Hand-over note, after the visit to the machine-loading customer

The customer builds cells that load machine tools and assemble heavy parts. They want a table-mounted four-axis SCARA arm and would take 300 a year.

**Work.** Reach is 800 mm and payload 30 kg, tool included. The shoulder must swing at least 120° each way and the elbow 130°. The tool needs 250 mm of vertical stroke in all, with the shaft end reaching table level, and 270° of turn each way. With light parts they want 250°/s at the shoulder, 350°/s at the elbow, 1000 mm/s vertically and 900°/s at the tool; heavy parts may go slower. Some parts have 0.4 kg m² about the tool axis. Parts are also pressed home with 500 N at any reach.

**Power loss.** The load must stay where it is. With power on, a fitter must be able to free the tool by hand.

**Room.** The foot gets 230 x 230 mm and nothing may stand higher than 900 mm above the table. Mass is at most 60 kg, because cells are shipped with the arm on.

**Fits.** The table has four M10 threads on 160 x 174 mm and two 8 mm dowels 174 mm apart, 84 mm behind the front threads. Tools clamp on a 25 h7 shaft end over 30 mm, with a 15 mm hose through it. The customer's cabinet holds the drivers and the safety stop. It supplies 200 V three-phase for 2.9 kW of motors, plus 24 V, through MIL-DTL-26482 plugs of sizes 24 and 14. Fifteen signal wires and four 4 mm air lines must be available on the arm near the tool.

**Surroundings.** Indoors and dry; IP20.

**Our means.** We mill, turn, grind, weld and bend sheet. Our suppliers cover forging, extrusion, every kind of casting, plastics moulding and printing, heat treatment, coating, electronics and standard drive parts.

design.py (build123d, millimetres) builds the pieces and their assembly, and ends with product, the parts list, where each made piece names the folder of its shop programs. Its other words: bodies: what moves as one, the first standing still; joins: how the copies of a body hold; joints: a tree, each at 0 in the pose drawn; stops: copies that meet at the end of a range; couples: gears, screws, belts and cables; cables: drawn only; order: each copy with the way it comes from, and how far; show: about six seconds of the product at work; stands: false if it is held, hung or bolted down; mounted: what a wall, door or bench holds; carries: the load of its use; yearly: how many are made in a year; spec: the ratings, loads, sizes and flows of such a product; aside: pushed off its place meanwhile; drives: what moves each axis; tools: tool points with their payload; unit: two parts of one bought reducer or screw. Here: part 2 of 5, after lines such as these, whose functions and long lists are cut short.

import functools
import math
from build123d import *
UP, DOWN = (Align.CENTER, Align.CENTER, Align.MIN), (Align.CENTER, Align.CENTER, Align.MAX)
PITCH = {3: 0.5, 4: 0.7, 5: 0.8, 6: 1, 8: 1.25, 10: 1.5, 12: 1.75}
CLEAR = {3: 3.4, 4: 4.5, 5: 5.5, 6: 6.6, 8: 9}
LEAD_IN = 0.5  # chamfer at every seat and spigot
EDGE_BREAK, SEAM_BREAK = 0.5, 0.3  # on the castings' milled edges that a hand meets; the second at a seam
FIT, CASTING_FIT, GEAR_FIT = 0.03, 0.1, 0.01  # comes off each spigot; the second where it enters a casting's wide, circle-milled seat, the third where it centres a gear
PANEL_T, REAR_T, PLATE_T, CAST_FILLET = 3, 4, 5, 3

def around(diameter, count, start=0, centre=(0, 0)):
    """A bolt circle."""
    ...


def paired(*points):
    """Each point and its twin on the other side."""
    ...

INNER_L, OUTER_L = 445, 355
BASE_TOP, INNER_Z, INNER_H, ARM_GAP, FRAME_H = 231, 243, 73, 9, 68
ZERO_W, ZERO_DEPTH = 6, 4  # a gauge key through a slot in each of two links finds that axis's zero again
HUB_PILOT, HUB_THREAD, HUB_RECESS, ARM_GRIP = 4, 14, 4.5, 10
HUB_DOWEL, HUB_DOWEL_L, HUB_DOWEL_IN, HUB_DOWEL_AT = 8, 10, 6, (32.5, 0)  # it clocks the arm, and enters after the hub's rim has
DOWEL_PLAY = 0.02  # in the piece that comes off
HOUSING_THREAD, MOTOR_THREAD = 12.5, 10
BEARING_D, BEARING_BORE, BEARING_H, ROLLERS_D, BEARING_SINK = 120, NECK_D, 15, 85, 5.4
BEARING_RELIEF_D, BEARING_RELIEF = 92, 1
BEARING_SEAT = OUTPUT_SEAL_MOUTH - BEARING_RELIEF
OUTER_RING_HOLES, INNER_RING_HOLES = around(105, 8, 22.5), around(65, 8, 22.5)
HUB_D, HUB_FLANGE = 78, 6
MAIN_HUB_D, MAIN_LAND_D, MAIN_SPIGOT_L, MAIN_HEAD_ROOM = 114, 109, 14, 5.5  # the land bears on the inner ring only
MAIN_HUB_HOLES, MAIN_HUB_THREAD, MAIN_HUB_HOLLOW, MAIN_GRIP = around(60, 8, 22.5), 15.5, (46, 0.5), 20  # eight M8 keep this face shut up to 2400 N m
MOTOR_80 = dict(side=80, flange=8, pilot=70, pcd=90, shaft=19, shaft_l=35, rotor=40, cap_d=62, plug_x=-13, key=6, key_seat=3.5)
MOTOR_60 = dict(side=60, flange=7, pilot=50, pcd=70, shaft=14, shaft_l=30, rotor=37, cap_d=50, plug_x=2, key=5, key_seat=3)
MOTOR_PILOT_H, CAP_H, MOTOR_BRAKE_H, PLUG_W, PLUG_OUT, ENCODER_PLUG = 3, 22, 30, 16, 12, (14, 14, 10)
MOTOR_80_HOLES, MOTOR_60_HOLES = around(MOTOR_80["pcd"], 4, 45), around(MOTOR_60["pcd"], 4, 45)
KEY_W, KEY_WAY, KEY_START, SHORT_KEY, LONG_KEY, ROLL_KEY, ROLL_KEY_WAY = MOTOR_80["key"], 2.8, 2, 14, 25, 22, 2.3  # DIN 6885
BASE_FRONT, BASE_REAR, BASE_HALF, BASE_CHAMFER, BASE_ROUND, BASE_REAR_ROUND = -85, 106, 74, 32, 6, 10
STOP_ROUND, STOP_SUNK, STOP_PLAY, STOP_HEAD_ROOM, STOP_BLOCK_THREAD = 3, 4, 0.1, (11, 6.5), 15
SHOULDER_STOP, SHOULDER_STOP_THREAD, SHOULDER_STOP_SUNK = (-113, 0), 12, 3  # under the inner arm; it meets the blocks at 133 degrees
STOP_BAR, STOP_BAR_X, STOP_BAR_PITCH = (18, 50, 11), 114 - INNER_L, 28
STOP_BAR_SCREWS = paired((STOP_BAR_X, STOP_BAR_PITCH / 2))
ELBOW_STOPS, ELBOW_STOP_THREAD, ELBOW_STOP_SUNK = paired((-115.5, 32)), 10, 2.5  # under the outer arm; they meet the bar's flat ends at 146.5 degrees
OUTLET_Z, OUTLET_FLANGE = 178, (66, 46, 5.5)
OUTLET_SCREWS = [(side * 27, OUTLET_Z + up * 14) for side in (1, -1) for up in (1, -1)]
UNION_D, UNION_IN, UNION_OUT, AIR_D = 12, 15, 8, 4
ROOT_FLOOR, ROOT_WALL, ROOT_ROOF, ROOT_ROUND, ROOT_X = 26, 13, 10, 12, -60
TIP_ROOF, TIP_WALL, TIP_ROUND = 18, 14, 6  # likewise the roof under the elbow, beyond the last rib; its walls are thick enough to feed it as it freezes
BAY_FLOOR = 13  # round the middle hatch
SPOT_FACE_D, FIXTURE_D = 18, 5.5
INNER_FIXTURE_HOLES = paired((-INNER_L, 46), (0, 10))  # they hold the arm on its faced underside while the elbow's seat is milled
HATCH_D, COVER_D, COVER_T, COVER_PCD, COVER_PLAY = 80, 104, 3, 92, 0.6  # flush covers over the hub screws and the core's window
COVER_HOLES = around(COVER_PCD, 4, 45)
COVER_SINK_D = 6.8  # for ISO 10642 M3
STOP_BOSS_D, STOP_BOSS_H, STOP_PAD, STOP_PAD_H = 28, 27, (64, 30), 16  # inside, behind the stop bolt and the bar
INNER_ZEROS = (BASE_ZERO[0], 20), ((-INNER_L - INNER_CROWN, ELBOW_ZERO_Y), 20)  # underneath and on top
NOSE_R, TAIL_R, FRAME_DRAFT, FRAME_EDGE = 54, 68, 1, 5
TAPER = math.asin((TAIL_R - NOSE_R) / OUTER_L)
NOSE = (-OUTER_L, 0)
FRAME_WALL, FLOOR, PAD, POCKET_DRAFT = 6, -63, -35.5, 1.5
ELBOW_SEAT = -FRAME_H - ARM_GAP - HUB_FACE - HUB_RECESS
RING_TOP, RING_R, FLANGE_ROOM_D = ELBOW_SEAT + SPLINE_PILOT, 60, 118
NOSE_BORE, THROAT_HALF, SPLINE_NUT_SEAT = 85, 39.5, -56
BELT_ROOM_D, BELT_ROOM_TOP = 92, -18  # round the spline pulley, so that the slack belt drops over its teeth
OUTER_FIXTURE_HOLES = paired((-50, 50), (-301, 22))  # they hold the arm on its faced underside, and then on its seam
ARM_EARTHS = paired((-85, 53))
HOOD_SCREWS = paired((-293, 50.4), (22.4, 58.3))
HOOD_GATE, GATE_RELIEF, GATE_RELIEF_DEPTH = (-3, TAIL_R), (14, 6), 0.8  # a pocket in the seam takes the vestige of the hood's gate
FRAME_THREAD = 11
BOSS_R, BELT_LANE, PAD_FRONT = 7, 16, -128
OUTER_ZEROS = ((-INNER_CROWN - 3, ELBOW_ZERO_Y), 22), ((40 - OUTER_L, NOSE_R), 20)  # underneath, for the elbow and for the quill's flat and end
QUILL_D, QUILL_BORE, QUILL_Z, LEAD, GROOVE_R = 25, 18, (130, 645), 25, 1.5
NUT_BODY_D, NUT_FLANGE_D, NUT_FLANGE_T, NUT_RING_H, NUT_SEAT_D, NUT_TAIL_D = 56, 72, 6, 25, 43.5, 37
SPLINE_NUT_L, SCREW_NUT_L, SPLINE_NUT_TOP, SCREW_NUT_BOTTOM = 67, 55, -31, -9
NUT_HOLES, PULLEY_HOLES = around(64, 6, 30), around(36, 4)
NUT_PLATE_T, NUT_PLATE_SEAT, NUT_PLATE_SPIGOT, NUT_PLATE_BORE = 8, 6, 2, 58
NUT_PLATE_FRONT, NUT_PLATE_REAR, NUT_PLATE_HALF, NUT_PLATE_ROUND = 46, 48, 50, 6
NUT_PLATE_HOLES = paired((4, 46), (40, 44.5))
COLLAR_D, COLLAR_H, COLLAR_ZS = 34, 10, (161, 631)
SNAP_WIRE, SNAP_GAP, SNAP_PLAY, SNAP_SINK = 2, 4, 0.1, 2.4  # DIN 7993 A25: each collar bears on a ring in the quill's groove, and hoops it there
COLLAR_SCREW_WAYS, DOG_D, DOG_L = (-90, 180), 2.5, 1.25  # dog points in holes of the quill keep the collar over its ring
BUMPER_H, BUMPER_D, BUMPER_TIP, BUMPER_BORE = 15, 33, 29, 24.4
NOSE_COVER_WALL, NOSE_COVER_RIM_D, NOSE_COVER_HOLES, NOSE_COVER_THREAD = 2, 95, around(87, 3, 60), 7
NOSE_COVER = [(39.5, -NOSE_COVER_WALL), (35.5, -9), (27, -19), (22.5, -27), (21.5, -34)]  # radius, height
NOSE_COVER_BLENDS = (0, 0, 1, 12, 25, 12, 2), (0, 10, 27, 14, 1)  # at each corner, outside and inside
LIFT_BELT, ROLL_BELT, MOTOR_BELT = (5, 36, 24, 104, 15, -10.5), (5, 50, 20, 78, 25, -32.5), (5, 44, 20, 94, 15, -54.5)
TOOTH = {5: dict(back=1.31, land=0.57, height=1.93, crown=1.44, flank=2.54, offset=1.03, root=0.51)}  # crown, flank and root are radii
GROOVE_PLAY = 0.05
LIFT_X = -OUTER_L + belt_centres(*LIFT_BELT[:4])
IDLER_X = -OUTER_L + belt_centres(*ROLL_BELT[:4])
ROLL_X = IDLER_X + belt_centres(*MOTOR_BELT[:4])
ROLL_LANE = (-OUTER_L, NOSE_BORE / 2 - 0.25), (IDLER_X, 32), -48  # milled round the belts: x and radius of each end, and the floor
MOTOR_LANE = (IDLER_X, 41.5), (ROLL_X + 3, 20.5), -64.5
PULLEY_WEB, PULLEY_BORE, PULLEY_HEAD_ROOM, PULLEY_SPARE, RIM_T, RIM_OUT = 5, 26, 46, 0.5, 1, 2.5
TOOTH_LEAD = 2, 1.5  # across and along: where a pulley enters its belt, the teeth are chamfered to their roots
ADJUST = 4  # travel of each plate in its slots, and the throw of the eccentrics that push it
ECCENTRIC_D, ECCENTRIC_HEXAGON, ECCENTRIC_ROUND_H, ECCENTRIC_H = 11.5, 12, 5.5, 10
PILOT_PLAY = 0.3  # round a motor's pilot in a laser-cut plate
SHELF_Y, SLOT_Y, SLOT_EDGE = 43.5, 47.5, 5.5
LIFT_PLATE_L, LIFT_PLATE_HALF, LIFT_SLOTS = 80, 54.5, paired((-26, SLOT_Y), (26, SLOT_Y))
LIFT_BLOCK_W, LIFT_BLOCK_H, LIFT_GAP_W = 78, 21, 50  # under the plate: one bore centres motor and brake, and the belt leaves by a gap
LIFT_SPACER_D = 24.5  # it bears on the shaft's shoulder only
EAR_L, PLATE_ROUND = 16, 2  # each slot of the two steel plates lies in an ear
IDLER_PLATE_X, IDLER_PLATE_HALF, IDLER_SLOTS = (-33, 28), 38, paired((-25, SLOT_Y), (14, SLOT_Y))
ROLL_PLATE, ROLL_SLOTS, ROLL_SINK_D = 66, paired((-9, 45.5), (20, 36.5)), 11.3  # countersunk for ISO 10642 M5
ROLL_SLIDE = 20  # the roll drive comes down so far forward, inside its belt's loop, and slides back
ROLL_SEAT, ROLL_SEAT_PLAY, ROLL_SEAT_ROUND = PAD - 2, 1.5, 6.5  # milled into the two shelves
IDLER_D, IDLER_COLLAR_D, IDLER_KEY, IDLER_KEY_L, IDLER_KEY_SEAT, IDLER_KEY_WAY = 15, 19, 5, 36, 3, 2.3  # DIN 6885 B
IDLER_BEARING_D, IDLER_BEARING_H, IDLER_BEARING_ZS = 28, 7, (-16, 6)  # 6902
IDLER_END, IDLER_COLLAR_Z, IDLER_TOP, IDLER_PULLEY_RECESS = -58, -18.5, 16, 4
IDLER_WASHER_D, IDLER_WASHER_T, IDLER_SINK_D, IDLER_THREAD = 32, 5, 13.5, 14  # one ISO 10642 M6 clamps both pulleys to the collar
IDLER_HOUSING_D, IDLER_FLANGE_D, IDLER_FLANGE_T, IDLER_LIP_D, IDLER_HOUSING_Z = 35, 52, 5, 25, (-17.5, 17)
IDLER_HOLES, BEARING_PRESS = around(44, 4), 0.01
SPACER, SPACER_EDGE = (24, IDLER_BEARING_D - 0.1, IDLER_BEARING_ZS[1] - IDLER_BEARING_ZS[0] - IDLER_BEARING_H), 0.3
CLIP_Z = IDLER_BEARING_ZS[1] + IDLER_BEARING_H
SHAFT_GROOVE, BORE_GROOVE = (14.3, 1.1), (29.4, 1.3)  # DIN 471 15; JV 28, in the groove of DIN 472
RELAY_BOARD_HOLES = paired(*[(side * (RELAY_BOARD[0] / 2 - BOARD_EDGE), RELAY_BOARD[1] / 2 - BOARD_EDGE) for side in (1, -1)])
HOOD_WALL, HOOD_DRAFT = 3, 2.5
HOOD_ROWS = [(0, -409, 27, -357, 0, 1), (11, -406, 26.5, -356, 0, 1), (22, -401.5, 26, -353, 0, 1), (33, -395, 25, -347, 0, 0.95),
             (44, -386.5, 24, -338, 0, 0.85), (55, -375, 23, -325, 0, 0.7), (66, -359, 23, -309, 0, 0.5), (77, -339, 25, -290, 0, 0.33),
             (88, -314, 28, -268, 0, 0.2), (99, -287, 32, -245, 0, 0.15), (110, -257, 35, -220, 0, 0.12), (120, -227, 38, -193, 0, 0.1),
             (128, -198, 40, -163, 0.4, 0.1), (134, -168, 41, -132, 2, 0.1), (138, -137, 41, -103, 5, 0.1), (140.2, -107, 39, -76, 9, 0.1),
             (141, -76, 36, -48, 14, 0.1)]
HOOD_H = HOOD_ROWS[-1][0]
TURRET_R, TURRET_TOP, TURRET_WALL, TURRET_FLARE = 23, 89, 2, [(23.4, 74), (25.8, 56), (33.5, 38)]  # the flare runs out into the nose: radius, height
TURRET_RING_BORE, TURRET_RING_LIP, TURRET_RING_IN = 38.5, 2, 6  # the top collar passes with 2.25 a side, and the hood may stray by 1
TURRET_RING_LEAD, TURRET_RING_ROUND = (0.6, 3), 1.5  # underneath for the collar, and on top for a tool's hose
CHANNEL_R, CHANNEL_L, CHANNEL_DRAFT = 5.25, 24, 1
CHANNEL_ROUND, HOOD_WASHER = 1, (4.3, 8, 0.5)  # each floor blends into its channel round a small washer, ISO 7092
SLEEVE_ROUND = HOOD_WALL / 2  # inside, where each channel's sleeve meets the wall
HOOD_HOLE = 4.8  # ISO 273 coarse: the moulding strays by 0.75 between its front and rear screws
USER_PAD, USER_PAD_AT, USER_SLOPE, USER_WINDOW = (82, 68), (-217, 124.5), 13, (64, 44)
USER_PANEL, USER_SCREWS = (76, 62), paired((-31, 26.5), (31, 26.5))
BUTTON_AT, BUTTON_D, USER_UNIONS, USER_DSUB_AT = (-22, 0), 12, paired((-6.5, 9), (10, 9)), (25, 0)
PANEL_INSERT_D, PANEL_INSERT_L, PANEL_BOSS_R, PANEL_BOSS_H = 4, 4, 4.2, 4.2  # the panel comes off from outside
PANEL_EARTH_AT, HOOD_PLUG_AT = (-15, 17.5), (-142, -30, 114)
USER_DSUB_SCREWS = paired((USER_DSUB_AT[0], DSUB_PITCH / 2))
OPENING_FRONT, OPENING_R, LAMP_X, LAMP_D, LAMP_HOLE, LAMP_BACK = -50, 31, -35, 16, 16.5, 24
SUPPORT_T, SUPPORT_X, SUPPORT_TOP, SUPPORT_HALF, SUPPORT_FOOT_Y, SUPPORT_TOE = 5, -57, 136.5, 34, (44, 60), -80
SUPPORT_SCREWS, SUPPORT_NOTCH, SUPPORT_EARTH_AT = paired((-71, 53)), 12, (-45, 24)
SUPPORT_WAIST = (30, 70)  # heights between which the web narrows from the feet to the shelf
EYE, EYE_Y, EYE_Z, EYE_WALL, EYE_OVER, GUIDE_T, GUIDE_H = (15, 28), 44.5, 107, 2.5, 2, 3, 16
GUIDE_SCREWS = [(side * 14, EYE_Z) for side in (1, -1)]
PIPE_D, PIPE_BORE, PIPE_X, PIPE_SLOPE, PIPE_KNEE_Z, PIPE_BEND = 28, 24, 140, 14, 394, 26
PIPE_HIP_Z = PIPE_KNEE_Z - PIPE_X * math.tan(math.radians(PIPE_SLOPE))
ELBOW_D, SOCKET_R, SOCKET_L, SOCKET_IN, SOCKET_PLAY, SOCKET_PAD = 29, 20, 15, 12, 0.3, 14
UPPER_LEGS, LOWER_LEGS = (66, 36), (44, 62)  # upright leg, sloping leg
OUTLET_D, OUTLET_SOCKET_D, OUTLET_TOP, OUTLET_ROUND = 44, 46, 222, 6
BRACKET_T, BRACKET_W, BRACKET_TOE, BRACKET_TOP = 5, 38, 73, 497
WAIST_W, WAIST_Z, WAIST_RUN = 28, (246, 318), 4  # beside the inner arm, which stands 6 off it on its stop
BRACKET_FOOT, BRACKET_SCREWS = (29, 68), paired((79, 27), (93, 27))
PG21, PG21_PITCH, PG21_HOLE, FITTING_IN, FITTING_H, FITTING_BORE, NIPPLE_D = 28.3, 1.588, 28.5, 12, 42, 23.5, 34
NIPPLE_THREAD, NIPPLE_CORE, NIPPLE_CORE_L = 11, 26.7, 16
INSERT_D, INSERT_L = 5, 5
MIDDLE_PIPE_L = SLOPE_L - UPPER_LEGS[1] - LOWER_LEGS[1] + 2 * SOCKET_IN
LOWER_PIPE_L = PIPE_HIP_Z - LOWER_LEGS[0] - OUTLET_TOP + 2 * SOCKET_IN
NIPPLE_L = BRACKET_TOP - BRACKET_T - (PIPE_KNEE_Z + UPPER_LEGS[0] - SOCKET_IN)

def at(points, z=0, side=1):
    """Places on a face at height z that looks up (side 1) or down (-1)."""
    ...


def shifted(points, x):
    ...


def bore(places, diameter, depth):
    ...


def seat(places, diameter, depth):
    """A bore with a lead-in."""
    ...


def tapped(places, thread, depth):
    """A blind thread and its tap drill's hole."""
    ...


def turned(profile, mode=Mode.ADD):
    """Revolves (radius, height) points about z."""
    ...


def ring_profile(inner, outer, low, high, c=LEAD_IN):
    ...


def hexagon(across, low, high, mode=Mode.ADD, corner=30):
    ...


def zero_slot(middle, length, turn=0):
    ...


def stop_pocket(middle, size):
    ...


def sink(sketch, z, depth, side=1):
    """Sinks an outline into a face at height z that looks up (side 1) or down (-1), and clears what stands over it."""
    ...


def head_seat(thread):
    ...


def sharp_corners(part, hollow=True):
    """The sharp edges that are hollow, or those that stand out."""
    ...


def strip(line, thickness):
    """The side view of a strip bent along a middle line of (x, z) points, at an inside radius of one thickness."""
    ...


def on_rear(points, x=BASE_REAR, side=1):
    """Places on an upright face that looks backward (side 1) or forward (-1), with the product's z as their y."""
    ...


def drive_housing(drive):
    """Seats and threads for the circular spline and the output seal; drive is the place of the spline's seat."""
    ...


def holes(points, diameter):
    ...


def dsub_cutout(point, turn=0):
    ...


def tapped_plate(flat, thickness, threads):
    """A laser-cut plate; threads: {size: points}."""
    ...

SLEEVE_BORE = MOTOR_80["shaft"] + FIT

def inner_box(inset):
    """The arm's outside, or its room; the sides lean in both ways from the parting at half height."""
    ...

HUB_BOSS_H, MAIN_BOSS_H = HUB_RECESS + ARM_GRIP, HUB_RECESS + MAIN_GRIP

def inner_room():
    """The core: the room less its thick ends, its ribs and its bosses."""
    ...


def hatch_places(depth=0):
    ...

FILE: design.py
def make_inner_arm():
    hubs = at([(0, 0)], 0, -1) + at([(-INNER_L, 0)], INNER_H)
    with BuildPart() as arm:
        add(inner_box(0))
        add(inner_room(), mode=Mode.SUBTRACT)
        bore(hatch_places(), HATCH_D, BAY_FLOOR + 1)
        seat(hatch_places(), COVER_D + COVER_PLAY, COVER_T)
        bore([hatch * p for hatch in hatch_places() for p in at(COVER_HOLES)], 3, BAY_FLOOR + 1)
        for hub, rim, bolts, thread, boss in zip(hubs, (MAIN_HUB_D, HUB_D), (MAIN_HUB_HOLES, INNER_RING_HOLES), (8, 5), (ROOT_FLOOR, HUB_BOSS_H)):
            seat([hub], rim, HUB_RECESS)
            bore([hub * p for p in at(bolts)], CLEAR[thread], boss)
            seat([hub * Pos(*HUB_DOWEL_AT, -HUB_RECESS)], HUB_DOWEL + DOWEL_PLAY, boss - HUB_RECESS)
        bore([hubs[0] * p for p in at(MAIN_HUB_HOLES, -MAIN_BOSS_H)], SPOT_FACE_D, ROOT_FLOOR - MAIN_BOSS_H)  # faced for the screws' washers
        bore([hubs[1] * Pos(0, 0, -HUB_BOSS_H)], HUB_D, TIP_ROOF - HUB_BOSS_H)
        bore(at(INNER_FIXTURE_HOLES, INNER_H), FIXTURE_D, INNER_H)
        bore(at([SHOULDER_STOP], 0, -1), head_seat(SHOULDER_STOP_THREAD), SHOULDER_STOP_SUNK)
        bore(at([SHOULDER_STOP], 0, -1), SHOULDER_STOP_THREAD, STOP_BOSS_H)
        sink(stop_pocket((STOP_BAR_X, 0), STOP_BAR), INNER_H, STOP_SUNK)
        bore(at(STOP_BAR_SCREWS, INNER_H), 6, STOP_PAD_H)
        sink(zero_slot(*INNER_ZEROS[0]), 0, ZERO_DEPTH, -1)
        sink(zero_slot(*INNER_ZEROS[1]), INNER_H, ZERO_DEPTH)
    return arm.part


def arm_cover_flat():
    with BuildSketch() as flat:
        Circle(COVER_D / 2)
    return flat.sketch


def make_arm_cover():
    with BuildPart() as cover:
        extrude(arm_cover_flat(), COVER_T)
        with Locations(*at(COVER_HOLES, COVER_T)):
            CounterSinkHole(CLEAR[3] / 2, COVER_SINK_D / 2, counter_sink_angle=90)
    return cover.part


# ================= Outer arm
def outer_plan(inset=0):
    nose, tail = NOSE_R - inset, TAIL_R - inset
    front, rear = (-OUTER_L - nose * math.sin(TAPER), nose * math.cos(TAPER)), (-tail * math.sin(TAPER), tail * math.cos(TAPER))
    with BuildSketch() as plan:
        with BuildLine():
            ThreePointArc(front, (-OUTER_L - nose, 0), (front[0], -front[1]))
            Line((front[0], -front[1]), (rear[0], -rear[1]))
            ThreePointArc((rear[0], -rear[1]), (tail, 0), rear)
            Line(rear, front)
        make_face()
    return plan.sketch


NUT_PLATE_SCREWS = shifted(NUT_PLATE_HOLES, -OUTER_L)
PLATE_SCREWS = shifted(IDLER_SLOTS, IDLER_X) + shifted(LIFT_SLOTS, LIFT_X)
ROLL_PLATE_SCREWS = shifted(ROLL_SLOTS, ROLL_X)
# Each pair of eccentrics stands before the edges that it pushes: the idler plate's rear ears, the lift plate's front, the roll plate's front ears
PUSHED_EDGES = (IDLER_X + IDLER_SLOTS[2][0] - EAR_L / 2, SLOT_Y), (LIFT_X - LIFT_PLATE_L / 2, SLOT_Y), (ROLL_X + ROLL_SLOTS[0][0] - EAR_L / 2, ROLL_SLOTS[0][1])
ECCENTRIC_SCREWS = shifted(paired(*PUSHED_EDGES), -ECCENTRIC_D / 2)
SEAM_ECCENTRICS, SHELF_ECCENTRICS = ECCENTRIC_SCREWS[:4], ECCENTRIC_SCREWS[4:]


def frame_pocket_plan():
    """The tray's opening: a thick nose that houses the nuts, and bosses along both walls."""
    idler_front, _, lift_front, lift_rear = (x for x, _ in PLATE_SCREWS[::2])
    support_x, support_y = SUPPORT_SCREWS[0]
    with BuildSketch() as plan:
        add(outer_plan(FRAME_WALL))
        for x0, x1, y in ((-OUTER_L - NOSE_R, idler_front + BOSS_R, 0), (idler_front, lift_front + BOSS_R, SHELF_Y),
                          (lift_rear - BOSS_R, lift_rear + BOSS_R, SHELF_Y), (ARM_EARTHS[0][0] - BOSS_R, support_x + BOSS_R, support_y - BOSS_R)):
            with Locations(*paired(((x0 + x1) / 2, y + TAIL_R / 2))):
                Rectangle(x1 - x0, TAIL_R, mode=Mode.SUBTRACT)
        throat = [(-OUTER_L, THROAT_HALF), (idler_front - 22, THROAT_HALF), (idler_front - 6, SHELF_Y), (idler_front + 2 * BOSS_R, SHELF_Y)]
        Polygon(*[(x, -y) for x, y in throat], *throat[::-1], align=None)
        with Locations(NOSE):
            Circle(THROAT_HALF)
        corners = [v for v in plan.vertices() if -OUTER_L + 1 < v.X < -20]
        noses = [v for v in corners if v.X > idler_front and abs(v.Y) < support_y - BOSS_R + 1]
        fillet([v for v in corners if v not in noses], 4.4)
        fillet([plan.vertices().sort_by_distance(v)[0] for v in noses], CAST_FILLET)
    return plan.sketch


def frame_block():
    with BuildPart() as block:
        loft([Plane.XY.offset(-FRAME_H) * outer_plan(FRAME_H * math.tan(math.radians(FRAME_DRAFT))), outer_plan()], ruled=True)
        fillet(block.faces().sort_by(Axis.Z)[0].edges(), FRAME_EDGE)
    return block.part


@functools.cache
def frame_casting():
    """The outer arm before its seats and threads are cut."""
    with BuildPart() as pocket:
        extrude(frame_pocket_plan(), FLOOR, taper=POCKET_DRAFT)
        fillet(pocket.faces().sort_by(Axis.Z)[0].edges(), 2.5)
    with BuildPart() as islands:
        with BuildSketch(Plane.XY.offset(PAD)) as pad:  # two shelves for the roll motor and the stop bolts
            with Locations((PAD_FRONT / 2, 0)):
                Rectangle(-PAD_FRONT, 2 * TAIL_R)
            with Locations((ROLL_X, 0)):
                Circle(BELT_LANE, mode=Mode.SUBTRACT)
                Rectangle(-PAD_FRONT, 2 * BELT_LANE, align=(Align.MAX, Align.CENTER), mode=Mode.SUBTRACT)
        extrude(amount=FLOOR - PAD - 1, taper=-3)
        with BuildSketch(Plane.XY.offset(RING_TOP)):  # the elbow's gear housing
            Circle(RING_R)
            with Locations((TAIL_R / 2 - 18, 0)):
                Rectangle(TAIL_R + 40, 2 * TAIL_R)
        extrude(amount=FLOOR - RING_TOP - 1, taper=-3)
        with Locations(*at(HOOD_SCREWS[2:])):
            Cone(BOSS_R + 1.5, BOSS_R, -FLOOR, align=DOWN)
        with Locations((*NOSE, FLOOR - 1)):  # under the spline nut
            Cone(NOSE_BORE / 2 + 4, NOSE_BORE / 2 + 3, SPLINE_NUT_SEAT - FLOOR + 1, align=UP)
    with BuildPart() as frame:
        add(frame_block())
        add(pocket.part - islands.part, mode=Mode.SUBTRACT)
        fillet([e for e in sharp_corners(frame.part) if e.center().X > PAD_FRONT - 10], 2)
    return frame.part


def lane_plan(front, rear):
    """Two circles, each (x, radius), and the lines that touch both."""
    (x1, r1), (x2, r2) = front, rear
    a = math.asin((r1 - r2) / (x2 - x1))
    first, second = (paired((x + r * math.sin(a), r * math.cos(a))) for x, r in (front, rear))
    with BuildSketch() as plan:
        with BuildLine():
            ThreePointArc(first[0], (x1 - r1, 0), first[1])
            Line(first[1], second[1])
            ThreePointArc(second[1], (x2 + r2, 0), second[0])
            Line(second[0], first[0])
        make_face()
    return plan.sketch


def roll_seat(front, rear, slot):
    """As wide as the ears round that slot."""
    return Pos(ROLL_X + (front + rear) / 2, 0) * RectangleRounded(rear - front, 2 * (slot[1] + SLOT_EDGE + ROLL_SEAT_PLAY), ROLL_SEAT_ROUND)


ROLL_SEATS = [roll_seat(ROLL_SLOTS[0][0] - EAR_L / 2 - ROLL_SLIDE, ROLL_SLOTS[0][0] + (EAR_L + ADJUST) / 2 + ROLL_SEAT_PLAY, ROLL_SLOTS[0]),
              roll_seat(-(ROLL_PLATE + ADJUST) / 2, (ROLL_PLATE + ADJUST) / 2 + ROLL_SEAT_PLAY, ROLL_SLOTS[2])]
OUTER_ZERO_SLOTS = [zero_slot(*OUTER_ZEROS[0]), zero_slot(*OUTER_ZEROS[1], turn=90)]


def make_outer_arm():
    bearing_seat = ELBOW_SEAT + BEARING_SEAT
    with BuildPart() as frame:
        add(frame_casting())
        chamfer(frame.faces().sort_by(Axis.Z)[-1].outer_wire().edges(), SEAM_BREAK)
        bore(at([(0, 0)]), FLANGE_ROOM_D, -RING_TOP)
        drive_housing(Location((0, 0, ELBOW_SEAT)))
        seat(at([(0, 0)], -FRAME_H, -1), BEARING_D, FRAME_H + bearing_seat)
        bore(at([(0, 0)], bearing_seat, -1), BEARING_RELIEF_D, BEARING_RELIEF)
        tapped(at(OUTER_RING_HOLES, bearing_seat, -1), 5, HOUSING_THREAD)
        seat(at([NOSE]), NOSE_BORE, -SPLINE_NUT_SEAT)
        seat(at([NOSE], SPLINE_NUT_SEAT), NUT_BODY_D, FRAME_H)
        for front, rear, floor in (ROLL_LANE, MOTOR_LANE):
            sink(lane_plan(front, rear), 0, -floor)
        for outline in ROLL_SEATS:
            sink(outline, 0, -ROLL_SEAT)
        bore(at([NOSE], BELT_ROOM_TOP), BELT_ROOM_D, BELT_ROOM_TOP - ROLL_LANE[2])
        bore(at(shifted(NUT_HOLES, -OUTER_L), SPLINE_NUT_SEAT), 4, FRAME_H)
        tapped(at(shifted(NOSE_COVER_HOLES, -OUTER_L), -FRAME_H, -1), 3, NOSE_COVER_THREAD)
        tapped(at(NUT_PLATE_SCREWS + PLATE_SCREWS + SEAM_ECCENTRICS + HOOD_SCREWS + ARM_EARTHS) + at(SHELF_ECCENTRICS, ROLL_SEAT), 4, FRAME_THREAD)
        tapped(at(SUPPORT_SCREWS), 5, HOUSING_THREAD)
        tapped(at(ROLL_PLATE_SCREWS, ROLL_SEAT), 5, FRAME_THREAD + 1)
        bore(at(OUTER_FIXTURE_HOLES, -FRAME_H, -1), FIXTURE_D, FRAME_H + PAD)
        bore(at(ELBOW_STOPS, -FRAME_H, -1), head_seat(ELBOW_STOP_THREAD), ELBOW_STOP_SUNK)
        bore(at(ELBOW_STOPS, -FRAME_H, -1), ELBOW_STOP_THREAD, FRAME_H + ROLL_SEAT)
        for slot in OUTER_ZERO_SLOTS:
            sink(slot, -FRAME_H, ZERO_DEPTH, -1)
            extrude(Plane.XY.offset(EDGE_BREAK - FRAME_H) * slot, -2 * EDGE_BREAK, taper=-45, mode=Mode.SUBTRACT)
        with BuildSketch():
            with Locations(HOOD_GATE):
                SlotOverall(*GATE_RELIEF)
        extrude(amount=-GATE_RELIEF_DEPTH, mode=Mode.SUBTRACT)
    return frame.part


def nut_plate_plan():
    with BuildSketch() as plan:
        with BuildLine():
            ThreePointArc((4, NUT_PLATE_HALF), (-NUT_PLATE_FRONT, 0), (4, -NUT_PLATE_HALF))
            Polyline((4, -NUT_PLATE_HALF), (NUT_PLATE_REAR, -NUT_PLATE_HALF), (NUT_PLATE_REAR, NUT_PLATE_HALF), (4, NUT_PLATE_HALF))
        make_face()
        fillet(plan.vertices().group_by(Axis.X)[-1], NUT_PLATE_ROUND)
    return plan.sketch


def make_nut_plate():
    with BuildPart() as plate:
        extrude(nut_plate_plan(), NUT_PLATE_T)
        r = (NOSE_BORE - FIT) / 2
        turned([(0, 0), (r, 0), (r, LEAD_IN - NUT_PLATE_SPIGOT), (r - LEAD_IN, -NUT_PLATE_SPIGOT), (0, -NUT_PLATE_SPIGOT)])
        seat(at([(0, 0)], NUT_PLATE_T), NUT_FLANGE_D + FIT, NUT_PLATE_T - NUT_PLATE_SEAT)
        bore(at([(0, 0)], NUT_PLATE_T), NUT_PLATE_BORE, NUT_PLATE_T + NUT_PLATE_SPIGOT)
        bore(at(NUT_HOLES, NUT_PLATE_T), 4, NUT_PLATE_T + NUT_PLATE_SPIGOT)
        bore(at(NUT_PLATE_HOLES, NUT_PLATE_T), CLEAR[4], NUT_PLATE_T)
    return plate.part


def tip_radius(pitch, teeth):
    return teeth * pitch / math.tau - TOOTH[pitch]["land"]


def tooth_side(pitch, play=0):
    """(across, depth) down one side of a tooth: the crown's middle and its arc's middle, where it meets the flank, and the flank's middle and end."""
    t = TOOTH[pitch]
    joint, crown = math.acos(t["offset"] / (t["flank"] - t["crown"])), (0, t["height"] - t["crown"])
    flank = (-t["offset"], crown[1] - (t["flank"] - t["crown"]) * math.sin(joint))
    on = lambda centre, radius, angle: (centre[0] + (radius + play) * math.cos(angle), centre[1] + (radius + play) * math.sin(angle))
    return [*[on(crown, t["crown"], a) for a in (math.pi / 2, math.pi / 4 + joint / 2, joint)], *[on(flank, t["flank"], a) for a in (joint / 4, -joint / 2)]]


def toothed(pitch, teeth, phase=0):
    """The section of a GT3 pulley: its grooves have the tooth's form, and their edges the radius of the tooth's root."""
    r = tip_radius(pitch, teeth)
    crown, _, joint, middle, end = (paired((r - depth, across)) for across, depth in tooth_side(pitch, GROOVE_PLAY))
    with BuildSketch() as groove:
        with BuildLine():
            ThreePointArc(joint[0], crown[0], joint[1])
            for side in (0, 1):
                ThreePointArc(joint[side], middle[side], end[side])
            Line(*end)
        make_face()
    with BuildSketch() as section:
        Circle(r)
        with PolarLocations(0, teeth):
            add(groove.sketch, mode=Mode.SUBTRACT)
        fillet([v for v in section.vertices() if math.hypot(v.X, v.Y) > r - 0.01], TOOTH[pitch]["root"])
    return Rot(0, 0, phase) * section.sketch


def tooth_lead(radius, end, side):
    """The chamfer on the teeth at a pulley's upper (side 1) or lower (-1) end, cut on past the tips."""
    across, along = TOOTH_LEAD
    return [(radius - across, end), (radius + across / 2, end - 1.5 * side * along), (radius + across / 2, end)]


def nut_pulley_sizes(belt, nut_face, side):
    """Heights from the nut's face, toward the screws' heads: the rim's two ends."""
    ends = sorted(side * (belt[5] + way * (belt[4] / 2 + PULLEY_SPARE) - nut_face) for way in (1, -1))
    return ends[0], ends[1]


SPLINE_PULLEY, SCREW_PULLEY = nut_pulley_sizes(ROLL_BELT, SPLINE_NUT_TOP, 1), nut_pulley_sizes(LIFT_BELT, SCREW_NUT_BOTTOM, -1)


def nut_pulley(belt, ends):
    low, high = ends
    with BuildPart() as pulley:
        extrude(Plane.XY.offset(low) * toothed(*belt[:2]), high - low)
        turned(tooth_lead(tip_radius(*belt[:2]), high, 1), Mode.SUBTRACT)
        seat(at([(0, 0)], low, -1), NUT_SEAT_D + FIT, -low)
        bore(at([(0, 0)], high), PULLEY_HEAD_ROOM, high - PULLEY_WEB)
        bore(at([(0, 0)], high), PULLEY_BORE, high)
        bore(at(PULLEY_HOLES, PULLEY_WEB), CLEAR[5], PULLEY_WEB)
    return pulley.part


def make_spline_pulley():
    return nut_pulley(ROLL_BELT, SPLINE_PULLEY)


def make_screw_pulley():
    return nut_pulley(LIFT_BELT, SCREW_PULLEY)


def idler_shaft_profile():
    c, r, collar = LEAD_IN, IDLER_D / 2, IDLER_COLLAR_D / 2
    journal = r + BEARING_PRESS / 2
    upper = [(journal - c, IDLER_TOP), (journal, IDLER_TOP - c), (journal, IDLER_BEARING_ZS[0]), (collar, IDLER_BEARING_ZS[0])]
    lower = [(r - FIT / 2 - c, IDLER_END), (r - FIT / 2, IDLER_END + c), (r - FIT / 2, IDLER_COLLAR_Z), (collar, IDLER_COLLAR_Z)]
    return upper, lower


IDLER_KEYWAY = IDLER_END + IDLER_KEY_L / 2, IDLER_KEY_L + IDLER_KEY  # middle and length; it runs out of the shaft's end


def make_idler_shaft():
    upper, lower = idler_shaft_profile()
    with BuildPart() as shaft:
        turned([(0, IDLER_TOP), *upper, *lower[::-1], (0, IDLER_END)])
        turned([(SHAFT_GROOVE[0] / 2, CLIP_Z), (IDLER_D, CLIP_Z), (IDLER_D, CLIP_Z + SHAFT_GROOVE[1]), (SHAFT_GROOVE[0] / 2, CLIP_Z + SHAFT_GROOVE[1])], Mode.SUBTRACT)
        with BuildSketch(Plane.YZ.offset(IDLER_D / 2 - IDLER_KEY_SEAT)):
            with Locations((0, IDLER_KEYWAY[0])):
                SlotOverall(IDLER_KEYWAY[1], IDLER_KEY, rotation=90)
        extrude(amount=IDLER_KEY, mode=Mode.SUBTRACT)
        tapped(at([(0, 0)], IDLER_END, -1), 6, IDLER_THREAD)
    return shaft.part


def idler_washer_flat():
    with BuildSketch() as flat:
        Circle(IDLER_WASHER_D / 2)
    return flat.sketch


def make_idler_washer():
    with BuildPart() as end:
        extrude(idler_washer_flat(), IDLER_WASHER_T)
        with Locations((0, 0, IDLER_WASHER_T)):
            CounterSinkHole(CLEAR[6] / 2, IDLER_SINK_D / 2, counter_sink_angle=90)
    return end.part


def idler_housing_profile():
    c, (low, high), r, seat_r = LEAD_IN, IDLER_HOUSING_Z, (IDLER_HOUSING_D - FIT) / 2, IDLER_BEARING_D / 2
    top = [(r - c, high), (r, high - c), (r, PLATE_T + IDLER_FLANGE_T), (IDLER_FLANGE_D / 2 - c, PLATE_T + IDLER_FLANGE_T), (IDLER_FLANGE_D / 2, PLATE_T + IDLER_FLANGE_T - c)]
    bottom = [(r - c, low), (r, low + c), (r, PLATE_T), (IDLER_FLANGE_D / 2, PLATE_T)]
    inside = [(seat_r + c, high), (seat_r, high - c), (seat_r, IDLER_BEARING_ZS[0]), (IDLER_LIP_D / 2, IDLER_BEARING_ZS[0]), (IDLER_LIP_D / 2, low)]
    return top, bottom, inside


def make_idler_housing():
    top, bottom, inside = idler_housing_profile()
    with BuildPart() as housing:
        turned(top + bottom[::-1] + inside[::-1])
        bore(at([(0, 0)], CLIP_Z + BORE_GROOVE[1]), *BORE_GROOVE)
        bore(at(IDLER_HOLES, PLATE_T + IDLER_FLANGE_T), CLEAR[4], IDLER_FLANGE_T)
    return housing.part

def make_idler_spacer():
    with BuildPart() as spacer:
        turned(ring_profile(SPACER[0], SPACER[1], 0, SPACER[2], SPACER_EDGE))
    return spacer.part


def adjusting_slots(points, screw):
    with Locations(*points):
        SlotCenterToCenter(ADJUST, CLEAR[screw], mode=Mode.SUBTRACT)


def eared_flat(front, rear, half, slots, screw, pilot):
    """A plate round a pilot, with an ear for each slot."""
    with BuildSketch() as flat:
        with Locations(((front + rear) / 2, 0)):
            Rectangle(rear - front, 2 * half)
        for x, y in slots[::2]:
            with Locations((x, 0)):
                Rectangle(EAR_L, 2 * (y + SLOT_EDGE))
        fillet(flat.vertices(), PLATE_ROUND)
        adjusting_slots(slots, screw)
        holes([(0, 0)], pilot + PILOT_PLAY)
    return flat.sketch


IDLER_THREADS = {4: IDLER_HOLES, 3: RELAY_BOARD_HOLES}


def idler_plate_flat():
    return eared_flat(*IDLER_PLATE_X, IDLER_PLATE_HALF, IDLER_SLOTS, 4, IDLER_HOUSING_D)


def roll_plate_flat():
    return eared_flat(-ROLL_PLATE / 2, ROLL_PLATE / 2, ROLL_PLATE / 2, ROLL_SLOTS, 5, MOTOR_60["pilot"])


def make_idler_plate():
    return tapped_plate(idler_plate_flat(), PLATE_T, IDLER_THREADS)


def make_roll_motor_plate():
    with BuildPart() as plate:
        extrude(roll_plate_flat(), PLATE_T)
        with Locations(*at(MOTOR_60_HOLES, 0, -1)):
            CounterSinkHole(CLEAR[5] / 2, ROLL_SINK_D / 2, counter_sink_angle=90)
    return plate.part


def make_eccentric():
    """A round cam under a hexagon for the spanner; its screw's hole lies toward the corner on +x."""
    with BuildPart() as cam:
        Cylinder(ECCENTRIC_D / 2, ECCENTRIC_ROUND_H, align=UP)
        hexagon(ECCENTRIC_HEXAGON, ECCENTRIC_ROUND_H, ECCENTRIC_H, corner=0)
        bore(at([(ADJUST / 2, 0)], ECCENTRIC_H), CLEAR[4], ECCENTRIC_H)
    return cam.part


LIFT_BORE, LIFT_THREAD = MOTOR_80["pilot"] + FIT, 11
LIFT_PLAN, LIFT_BLOCK_PLAN = (RectangleRounded(LIFT_PLATE_L, width, 3) for width in (2 * LIFT_PLATE_HALF, LIFT_BLOCK_W))


def make_lift_motor_plate():
    ends = lambda points: at(points, PLATE_T) + at(points, -LIFT_BLOCK_H, -1)
    with BuildPart() as mount:
        with BuildSketch():
            add(LIFT_PLAN)
            adjusting_slots(LIFT_SLOTS, 4)
        extrude(amount=PLATE_T)
        extrude(LIFT_BLOCK_PLAN, -LIFT_BLOCK_H)
        seat(ends([(0, 0)]), LIFT_BORE, PLATE_T + LIFT_BLOCK_H)
        Box(LIFT_PLATE_L, LIFT_GAP_W, 4 * LIFT_BLOCK_H, align=(Align.MAX, Align.CENTER, Align.CENTER), mode=Mode.SUBTRACT)
        bore(ends(MOTOR_80_HOLES), 5, LIFT_THREAD)
        bore(at(MOTOR_80_HOLES, PLATE_T), 5 - PITCH[5], PLATE_T + LIFT_BLOCK_H)
    return mount.part


LIFT_PULLEY_END = LIFT_BELT[5] - LIFT_BELT[4] / 2 - PULLEY_SPARE - RIM_T
LIFT_PULLEY_TOP = 2 * LIFT_BELT[5] - LIFT_PULLEY_END
LIFT_SPACER = (SLEEVE_BORE, LIFT_SPACER_D, PLATE_T - MOTOR_PILOT_H - LIFT_PULLEY_TOP)


def make_lift_spacer():
    with BuildPart() as spacer:
        turned(ring_profile(LIFT_SPACER[0], LIFT_SPACER[1], 0, LIFT_SPACER[2], SPACER_EDGE))
    return spacer.part


SUPPORT_LINE = [(SUPPORT_TOE, SUPPORT_T / 2), (SUPPORT_X + SUPPORT_T / 2, SUPPORT_T / 2), (SUPPORT_X + SUPPORT_T / 2, SUPPORT_TOP - SUPPORT_T / 2), (SUPPORT_HALF, SUPPORT_TOP - SUPPORT_T / 2)]


def make_conduit_support():
    inner, outer = SUPPORT_FOOT_Y
    with BuildPart() as support:
        extrude(strip(SUPPORT_LINE, SUPPORT_T), outer, both=True)
        with BuildSketch(Plane.YZ):
            side = [(inner, SUPPORT_NOTCH), (inner, 0), (outer, 0), (outer, SUPPORT_WAIST[0]), (SUPPORT_HALF, SUPPORT_WAIST[1]), (SUPPORT_HALF, SUPPORT_TOP)]
            Polygon(*side, *[(-y, z) for y, z in side[::-1]], align=None)
        extrude(amount=100, both=True, mode=Mode.INTERSECT)
        with BuildSketch():
            Circle(SUPPORT_HALF)
            Rectangle(100, 2 * outer + 2, align=(Align.MAX, Align.CENTER))
        extrude(amount=SUPPORT_TOP, mode=Mode.INTERSECT)
        bore(at(SUPPORT_SCREWS, SUPPORT_T), CLEAR[5], SUPPORT_T)
        bore(at([(0, 0)], SUPPORT_TOP), PG21_HOLE, SUPPORT_T)
        bore(at([(LAMP_X, 0)], SUPPORT_TOP), LAMP_HOLE, SUPPORT_T)
        bore(on_rear([SUPPORT_EARTH_AT, *GUIDE_SCREWS], SUPPORT_X, -1), 4, SUPPORT_T)
    return support.part


def make_cable_guide():
    """Its bar lies on z = 0, behind the web; the eyes reach forward past the web's edges."""
    eyes = [(side * EYE_Y, 0) for side in (1, -1)]
    with BuildPart() as guide:
        with BuildSketch():
            Rectangle(2 * EYE_Y, GUIDE_H)
            holes([(y, 0) for y, _ in GUIDE_SCREWS], CLEAR[4])
        extrude(amount=GUIDE_T)
        with BuildSketch(Plane.XY.offset(GUIDE_T)):
            with Locations(*eyes):
                SlotOverall(EYE[1] + 2 * EYE_WALL, EYE[0] + 2 * EYE_WALL, rotation=90)
        extrude(amount=-GUIDE_T - SUPPORT_T - EYE_OVER)
        with BuildSketch(Plane.XY.offset(GUIDE_T)):
            with Locations(*eyes):
                SlotOverall(*EYE[::-1], rotation=90)
        extrude(amount=-GUIDE_T - SUPPORT_T - EYE_OVER, mode=Mode.SUBTRACT)
        mouths = [wire for face in guide.faces().filter_by(Axis.Z) for wire in face.inner_wires() if wire.length > 2 * EYE[1]]
        fillet([edge for wire in mouths for edge in wire.edges()], EYE_WALL - 1)
    return guide.part


# ================= Hood
def hood_section(z, front, half, crease, inset, crown):
    r = TAIL_R - inset - z * math.tan(math.radians(HOOD_DRAFT))
    side = lambda x: Vector(x, r / math.cos(TAPER) + x * math.tan(TAPER), z)
    twin = lambda p: Vector(p.X, -p.Y, p.Z)
    brow, cheek, rear = Vector(front + crown * (NOSE_R - math.sqrt(NOSE_R**2 - half**2)), half, z), side(crease), side(-r * math.sin(TAPER))
    chord = cheek - brow
    belly = (brow + cheek) / 2 + Vector(-chord.Y, chord.X) * (0.05 + 0.078 * crown)
    arc = Edge.make_three_point_arc
    return Wire([arc(twin(brow), (front, 0, z), brow), arc(brow, belly, cheek), Edge.make_line(cheek, rear),
                 arc(rear, (r, 0, z), twin(rear)), Edge.make_line(twin(rear), twin(cheek)), arc(twin(cheek), twin(belly), twin(brow))])


def hood_inner_rows():
    """The same sections, one wall further in; the lowest reaches under the rim."""
    rows = []
    for k, (z, front, half, crease, inset, crown) in enumerate(HOOD_ROWS):
        before, after = HOOD_ROWS[max(k - 1, 0)], HOOD_ROWS[min(k + 1, len(HOOD_ROWS) - 1)]
        roof, shoulder = math.atan2(after[0] - before[0], after[1] - before[1]), math.atan2(after[4] - before[4], after[0] - before[0])
        down, back = (HOOD_WALL, 0) if k == len(HOOD_ROWS) - 1 else (HOOD_WALL * math.cos(roof), HOOD_WALL * math.sin(roof))
        rows.append((z - down, front + back, half - 1, crease + back / 3, inset + (HOOD_WALL - down * math.sin(shoulder)) / math.cos(shoulder), crown))
    return rows


USER_PLANE = Location((USER_PAD_AT[0], 0, USER_PAD_AT[1]), (0, -USER_SLOPE, 0))


def slope_block(size, top, bottom, radius, flare):
    """A block between two planes parallel to the user panel, which widens downward along the mould's pull."""
    face = lambda z, more: Pos(0, 0, z) * USER_PLANE * Face(Wire.make_rect(size[0] + 2 * more, size[1] + 2 * more))
    rounded = lambda f, r: f.fillet_2d(r, f.vertices()).outer_wire()
    more = (top - bottom) * math.tan(math.radians(flare))
    return Solid.make_loft([rounded(face(bottom, more), radius + more), rounded(face(top, 0), radius)], ruled=True)


def channels(wall):
    """The four screw channels; with a wall, the sleeves round them."""
    floor, sections = -HOOD_WALL if wall else HOOD_WALL, []
    for rise in range(0, HOOD_H + 20, 40):
        with BuildSketch() as section:
            SlotCenterToCenter(CHANNEL_L, 2 * (CHANNEL_R + wall + rise * math.tan(math.radians(CHANNEL_DRAFT))))
        sections.append(Pos(CHANNEL_L / 2, 0, floor + rise) * section.sketch.wire())
    channel = Solid.make_loft(sections)
    if not wall:
        channel = channel.fillet(CHANNEL_ROUND, channel.faces().sort_by(Axis.Z)[0].edges())
    with BuildPart() as cut:
        with Locations(*[Location((x, y, 0), (0, 0, math.degrees(math.atan2(y, max(x, 0))))) for x, y in HOOD_SCREWS]):
            add(channel)
    return cut.part


def turret(wall):
    top, flare = (TURRET_R - wall, TURRET_TOP), [(r - wall, z) for r, z in TURRET_FLARE]
    with BuildPart() as funnel:
        with BuildSketch(Plane.XZ):
            with BuildLine():
                Polyline(flare[-1], (0, flare[-1][1]), (0, TURRET_TOP), top, flare[0])
                ThreePointArc(*flare)
            make_face()
        revolve(axis=Axis.Z)
    return Pos(*NOSE) * Rot(0, 0, 90) * funnel.part


def insert_bosses():
    """Under the user panel's screws, along the mould's pull; each runs out sideways into the wall."""
    with BuildPart() as bosses:
        for x, y in USER_SCREWS:
            with BuildSketch(Plane(USER_PLANE * Pos(x, y + math.copysign(PANEL_BOSS_R, y), -PANEL_BOSS_H))):
                SlotCenterToCenter(2 * PANEL_BOSS_R, 2 * PANEL_BOSS_R, rotation=90)
            extrude(amount=HOOD_WALL, dir=(0, 0, 1))
    return bosses.part


@functools.cache
def hood_outside():
    with BuildPart() as skin:
        add(Solid.make_loft([hood_section(*row) for row in HOOD_ROWS]))
        add(turret(0))
        add(slope_block(USER_PAD, 0, -14, 6, 8))
        add(channels(0), mode=Mode.SUBTRACT)
    return skin.part


@functools.cache
def hood_inside():
    """All that the mould's core forms: the room and the openings."""
    with BuildPart() as room:
        add(Solid.make_loft([hood_section(*row) for row in hood_inner_rows()]))
        add(channels(HOOD_WALL), mode=Mode.SUBTRACT)
        rising = [e for e in sharp_corners(room.part, hollow=False) if min(v.Z for v in e.vertices()) < 0 < e.center().Z]
        fillet([e for e in rising if any(abs(e.center().X - x) < CHANNEL_L / 2 for x, _ in HOOD_SCREWS)], SLEEVE_ROUND)
        add(turret(TURRET_WALL))
        add(slope_block([v - 2 * HOOD_WALL + 1 for v in USER_PAD], -HOOD_WALL, -14, 3.5, 8))
        add(insert_bosses(), mode=Mode.SUBTRACT)
        add(slope_block(USER_WINDOW, 0, -2 * HOOD_WALL, 3, 2))
        with BuildSketch(Plane.XY.offset(HOOD_H)) as opening:
            Circle(OPENING_R)
            Rectangle(-OPENING_FRONT, 2 * OPENING_R, align=(Align.MAX, Align.CENTER))
            fillet(opening.vertices().group_by(Axis.X)[0], 6)
        extrude(amount=-2 * HOOD_WALL, taper=-2)
        with Locations(*at(HOOD_SCREWS, HOOD_WALL)):
            Cylinder(HOOD_HOLE / 2, HOOD_WALL + 1, align=DOWN)
    return room.part


def make_hood():
    with BuildPart() as hood:
        add(hood_outside())
        add(hood_inside(), mode=Mode.SUBTRACT)
        bore([USER_PLANE * p for p in at(USER_SCREWS)], PANEL_INSERT_D, PANEL_BOSS_H + 2)
    return hood.part


TURRET_RING_FIT = TURRET_R - TURRET_WALL - 0.2  # the gap is filled with glue


def make_turret_ring():
    r, fit, low, (across, along) = TURRET_RING_BORE / 2, TURRET_RING_FIT, -TURRET_RING_IN, TURRET_RING_LEAD
    with BuildPart() as ring:
        turned([(r, low + along), (r + across, low), (fit, low), (fit, 0), (TURRET_R, 0), (TURRET_R, TURRET_RING_LIP), (r, TURRET_RING_LIP)])
        fillet(ring.faces().sort_by(Axis.Z)[-1].inner_wires()[0].edges(), TURRET_RING_ROUND)
    return ring.part


USER_THREADS = {3: USER_DSUB_SCREWS, 4: [PANEL_EARTH_AT]}


def user_panel_flat():
    with BuildSketch() as flat:
        RectangleRounded(*USER_PANEL, 4)
        holes(USER_SCREWS, CLEAR[3])
        holes([BUTTON_AT], BUTTON_D + 0.3)
        holes(USER_UNIONS, UNION_D + 0.4)
        dsub_cutout(USER_DSUB_AT)
    return flat.sketch


def make_user_panel():
    return tapped_plate(user_panel_flat(), PANEL_T, USER_THREADS)


def nose_cover_profiles():
    """Outside and inside, from the rim down to the opening for the quill."""
    wall, mouth, tip = NOSE_COVER_WALL, QUILL_D / 2 + 4.5, NOSE_COVER[-1][1]
    outside = [(NOSE_COVER_RIM_D / 2, 0), (NOSE_COVER_RIM_D / 2 - 0.1, -wall), *NOSE_COVER, (mouth + 0.5, tip)]
    inside = [(NOSE_COVER[0][0] - wall + 0.3, 0), *[(r - wall, z) for r, z in NOSE_COVER[1:-1]], (NOSE_COVER[-1][0] - wall + 0.5, tip + wall), (mouth + 0.6, tip + wall), (mouth + 0.5, tip)]
    return outside, inside


def nose_cover_form(profile, blends):
    """A solid of revolution; blends: the radius at each corner of the profile, 0 for none."""
    face = Face(Wire.make_polygon([(r, 0, z) for r, z in [(0, 0), *profile, (0, profile[-1][1])]]))
    for (r, z), radius in zip(profile, blends):
        if radius:
            face = face.fillet_2d(radius, [face.vertices().sort_by_distance((r, 0, z))[0]])
    return Solid.revolve(face, 360, Axis.Z)


def nose_cover_forms():
    outside, inside = nose_cover_profiles()
    return nose_cover_form(outside, NOSE_COVER_BLENDS[0]), nose_cover_form(inside, NOSE_COVER_BLENDS[1])


def make_nose_cover():
    outside, inside = nose_cover_forms()
    with BuildPart() as cover:
        add(outside)
        add(inside, mode=Mode.SUBTRACT)
        bore(at(NOSE_COVER_HOLES), CLEAR[3], NOSE_COVER_WALL)
    return cover.part


def radial(angle, radius, z):
    """A place on a round face, looking outward."""
    return Rot(0, 0, angle) * Location((radius, 0, z), (0, 90, 0))


def collar_bore():
    """From the end that hoops the snap ring down."""
    c, r, hoop = LEAD_IN, (QUILL_D + FIT) / 2, (QUILL_D + SNAP_WIRE + SNAP_PLAY) / 2
    return [(hoop + c, COLLAR_H), (hoop, COLLAR_H - c), (hoop, COLLAR_H - SNAP_SINK), (r, COLLAR_H - SNAP_SINK), (r, c), (r + c, 0)]


def make_collar():
    with BuildPart() as collar:
        turned(collar_bore() + ring_profile(0, COLLAR_D, 0, COLLAR_H)[1:5])
        bore([radial(a, COLLAR_D / 2, COLLAR_H / 2) for a in COLLAR_SCREW_WAYS], 4, 6)
    return collar.part


BUMPER_PROFILE = [(BUMPER_BORE / 2, 0), (BUMPER_D / 2, 0), (BUMPER_D / 2 - 0.3, 4), (BUMPER_TIP / 2 + 0.4, BUMPER_H - 3), (BUMPER_TIP / 2, BUMPER_H), (BUMPER_BORE / 2, BUMPER_H)]


def make_bumper():
    with BuildPart() as bumper:
        turned(BUMPER_PROFILE)
    return bumper.part


# ================= Pipe and bracket
SLOPE_WAY = Vector(math.cos(math.radians(PIPE_SLOPE)), 0, -math.sin(math.radians(PIPE_SLOPE)))
SLOPE_UNDER = Vector(SLOPE_WAY.Z, 0, -SLOPE_WAY.X)
KNEE, HIP = Vector(0, 0, PIPE_KNEE_Z), Vector(PIPE_X, 0, PIPE_HIP_Z)
UPPER_ENDS = [(Vector(0, 0, 1), UPPER_LEGS[0], Vector(-1, 0, 0)), (SLOPE_WAY, UPPER_LEGS[1], SLOPE_UNDER)]  # way, length, side of the bracket
LOWER_ENDS = [(Vector(0, 0, -1), LOWER_LEGS[0], Vector(-1, 0, 0)), (-SLOPE_WAY, LOWER_LEGS[1], SLOPE_UNDER)]


def pad_place(way, length, side):
    return Plane(way * (length - SOCKET_L / 2) + side * SOCKET_R, x_dir=way, z_dir=side).location


PIPE_PADS = [Pos(corner) * pad_place(*end) for corner, ends in ((KNEE, UPPER_ENDS), (HIP, LOWER_ENDS)) for end in ends]


def pipe_elbow(ends):
    """A bend with a socket at each end; each socket has a pad that is screwed to the bracket."""
    first, second = (way * length for way, length, _ in ends)
    with BuildPart() as elbow:
        with BuildLine() as path:
            FilletPolyline(first, (0, 0, 0), second, radius=PIPE_BEND)
        with BuildSketch(Plane(first, z_dir=-ends[0][0])):
            Circle(ELBOW_D / 2)
            Circle(PIPE_BORE / 2, mode=Mode.SUBTRACT)
        sweep(path=path.wire())
        for way, length, side in ends:
            mouth = Plane(way * length, x_dir=side, z_dir=way)
            with BuildSketch(mouth) as socket:
                Circle(SOCKET_R - 0.5)
                with Locations((SOCKET_R / 2, 0)):
                    RectangleRounded(SOCKET_R, SOCKET_PAD, 1)
                Circle(PIPE_BORE / 2, mode=Mode.SUBTRACT)
            extrude(amount=-SOCKET_L)
            seat([mouth.location], PIPE_D + SOCKET_PLAY, SOCKET_IN)
            bore([pad_place(way, length, side)], INSERT_D, INSERT_L)
    return elbow.part


def make_upper_elbow():
    return pipe_elbow(UPPER_ENDS)


def make_lower_elbow():
    return pipe_elbow(LOWER_ENDS)


OUTLET_BEND = PIPE_X - BASE_REAR - REAR_T


def make_outlet_elbow():
    """Its flange lies on x = 0; the socket looks up."""
    top = OUTLET_TOP - OUTLET_Z
    bend = Axis((0, 0, OUTLET_BEND), (0, -1, 0))
    with BuildPart() as elbow:
        with BuildSketch(Plane.YZ):
            Circle(OUTLET_D / 2)
        revolve(axis=bend, revolution_arc=90)
        with Locations((OUTLET_BEND, 0, OUTLET_BEND)):
            Cylinder(OUTLET_SOCKET_D / 2, top - OUTLET_BEND, align=UP)
        fillet(elbow.edges().filter_by(GeomType.CIRCLE).group_by(Axis.Z)[-1], OUTLET_ROUND)
        with BuildSketch(Plane.YZ):
            RectangleRounded(*OUTLET_FLANGE[:2], 6)
            holes([(y, z - OUTLET_Z) for y, z in OUTLET_SCREWS], CLEAR[4])
        extrude(amount=OUTLET_FLANGE[2])
        with BuildSketch(Plane.YZ):
            Circle(PIPE_BORE / 2 + 1)
        revolve(axis=bend, revolution_arc=90, mode=Mode.SUBTRACT)
        bore(at([(OUTLET_BEND, 0)], top), PIPE_BORE + 2, top - OUTLET_BEND)
        seat(at([(OUTLET_BEND, 0)], top), PIPE_D + SOCKET_PLAY, SOCKET_IN)
    return elbow.part


def pipe(length):
    with BuildPart() as tube:
        with BuildSketch():
            Circle(PIPE_D / 2)
            holes([(0, 0)], PIPE_BORE)
        extrude(amount=length)
    return tube.part


def make_middle_pipe():
    return pipe(MIDDLE_PIPE_L)


def make_lower_pipe():
    return pipe(LOWER_PIPE_L)


def nipple_profile():
    return [(PIPE_D / 2 - LEAD_IN, 0), (PIPE_D / 2, LEAD_IN), (PIPE_D / 2, SOCKET_IN + 1), (NIPPLE_D / 2, SOCKET_IN + 3), (NIPPLE_D / 2, NIPPLE_L - 1.5), (NIPPLE_D / 2 - 1.5, NIPPLE_L)]


def make_pipe_nipple():
    with BuildPart() as nipple:
        turned([(PIPE_BORE / 2, 0), *nipple_profile(), (PIPE_BORE / 2, NIPPLE_L)])
        bore(at([(0, 0)], NIPPLE_L), NIPPLE_CORE, NIPPLE_CORE_L)
        bore(at([(0, 0)], NIPPLE_L), PG21, NIPPLE_THREAD)  # PG21
    return nipple.part


BRACKET_OFF = SOCKET_R + BRACKET_T / 2
BRACKET_DROP = BRACKET_OFF * math.tan(math.radians(45 - PIPE_SLOPE / 2))
BRACKET_LINE = [(BRACKET_TOE, BASE_TOP + BRACKET_T / 2), (PIPE_X - BRACKET_OFF, BASE_TOP + BRACKET_T / 2), (PIPE_X - BRACKET_OFF, PIPE_HIP_Z - BRACKET_DROP),
                (-BRACKET_OFF, PIPE_KNEE_Z - BRACKET_DROP), (-BRACKET_OFF, BRACKET_TOP - BRACKET_T / 2), (BRACKET_W / 2, BRACKET_TOP - BRACKET_T / 2)]


def waist(low, high):
    """The corners of the notch in one edge of the strip, as (along, across)."""
    return [(low - WAIST_RUN, BRACKET_W / 2), (low, WAIST_W / 2), (high, WAIST_W / 2), (high + WAIST_RUN, BRACKET_W / 2)]


def make_bracket():
    with BuildPart() as bracket:
        extrude(strip(BRACKET_LINE, BRACKET_T), BRACKET_W / 2, both=True)
        with BuildSketch(Plane.XY.offset(BRACKET_TOP)):  # the shelf's round end
            Rectangle(BRACKET_W, 2 * BRACKET_W, align=(Align.MIN, Align.CENTER))
            Circle(BRACKET_W / 2, mode=Mode.SUBTRACT)
        extrude(amount=-BRACKET_T, mode=Mode.SUBTRACT)
        with BuildSketch(Plane.YZ.offset(PIPE_X - BRACKET_OFF)):
            Polygon(*[(y, z) for z, y in waist(*WAIST_Z)], align=None)
            mirror(about=Plane.YZ)
        extrude(amount=BRACKET_T, both=True, mode=Mode.SUBTRACT)
        with BuildSketch(Plane.XY.offset(BASE_TOP)):
            with Locations((BRACKET_TOE + BRACKET_FOOT[0] / 2, 0)):
                RectangleRounded(*BRACKET_FOOT, 4)
        extrude(amount=BRACKET_T)
        bore(at([(0, 0)], BRACKET_TOP), PG21_HOLE, BRACKET_T)
        bore(at(BRACKET_SCREWS, BASE_TOP + BRACKET_T), CLEAR[5], BRACKET_T)
        bore([pad * Pos(0, 0, BRACKET_T) for pad in PIPE_PADS], CLEAR[4] + 0.5, BRACKET_T)
    return bracket.part


# ================= Bought: motors, gears and bearings
def motor_section(size):
    with BuildSketch() as section:
        RectangleRounded(size["side"], size["side"], 4)
        with PolarLocations(size["pcd"] / 2 + 6, 4, 45):
            SlotCenterToCenter(12, 11, mode=Mode.SUBTRACT)
    return section.sketch


def power_plug(size, body):
    """The middle of the plug's block on the motor's +y side."""
    return Vector(size["plug_x"], size["side"] / 2 + PLUG_OUT / 2, body - 14)


def encoder_plug(size, cap):
    return Vector(8, size["cap_d"] / 2 + 4, cap + CAP_H / 2 - 3)


def servo_case(size, body):
    """The flange's face lies on z = 0 and the shaft points down."""
    with BuildPart() as case:
        with BuildSketch():
            RectangleRounded(size["side"], size["side"], 8)
            holes(around(size["pcd"], 4, 45), 5.8)
        extrude(amount=size["flange"])
        extrude(Plane.XY.offset(size["flange"]) * motor_section(size), body - size["flange"])
        Cylinder(size["pilot"] / 2, MOTOR_PILOT_H, align=DOWN)
        chamfer(case.edges().group_by(Axis.Z)[0], LEAD_IN)
        with Locations(power_plug(size, body)):
            Box(PLUG_W, PLUG_OUT, PLUG_W)
        bore(at([(0, 0)], body - 12), size["rotor"] + 1, body - 24)
        bore(at([(0, 0)], body), size["shaft"] + 6.1, body + MOTOR_PILOT_H)
    return case.part


def servo_encoder(size):
    with BuildPart() as cap:
        Cylinder(size["cap_d"] / 2, CAP_H, align=UP)
        fillet(cap.edges().group_by(Axis.Z)[-1], 3)
        with Locations(encoder_plug(size, 0)):
            Box(*ENCODER_PLUG)
    return cap.part


def key_seat(size, key):
    """In a shaft that points down from its flange on z = 0."""
    with BuildSketch(Plane.YZ.offset(size["shaft"] / 2 - size["key_seat"])) as slot:
        with Locations((0, KEY_START + key / 2 - size["shaft_l"])):
            SlotOverall(key, size["key"], rotation=90)
    return slot.sketch
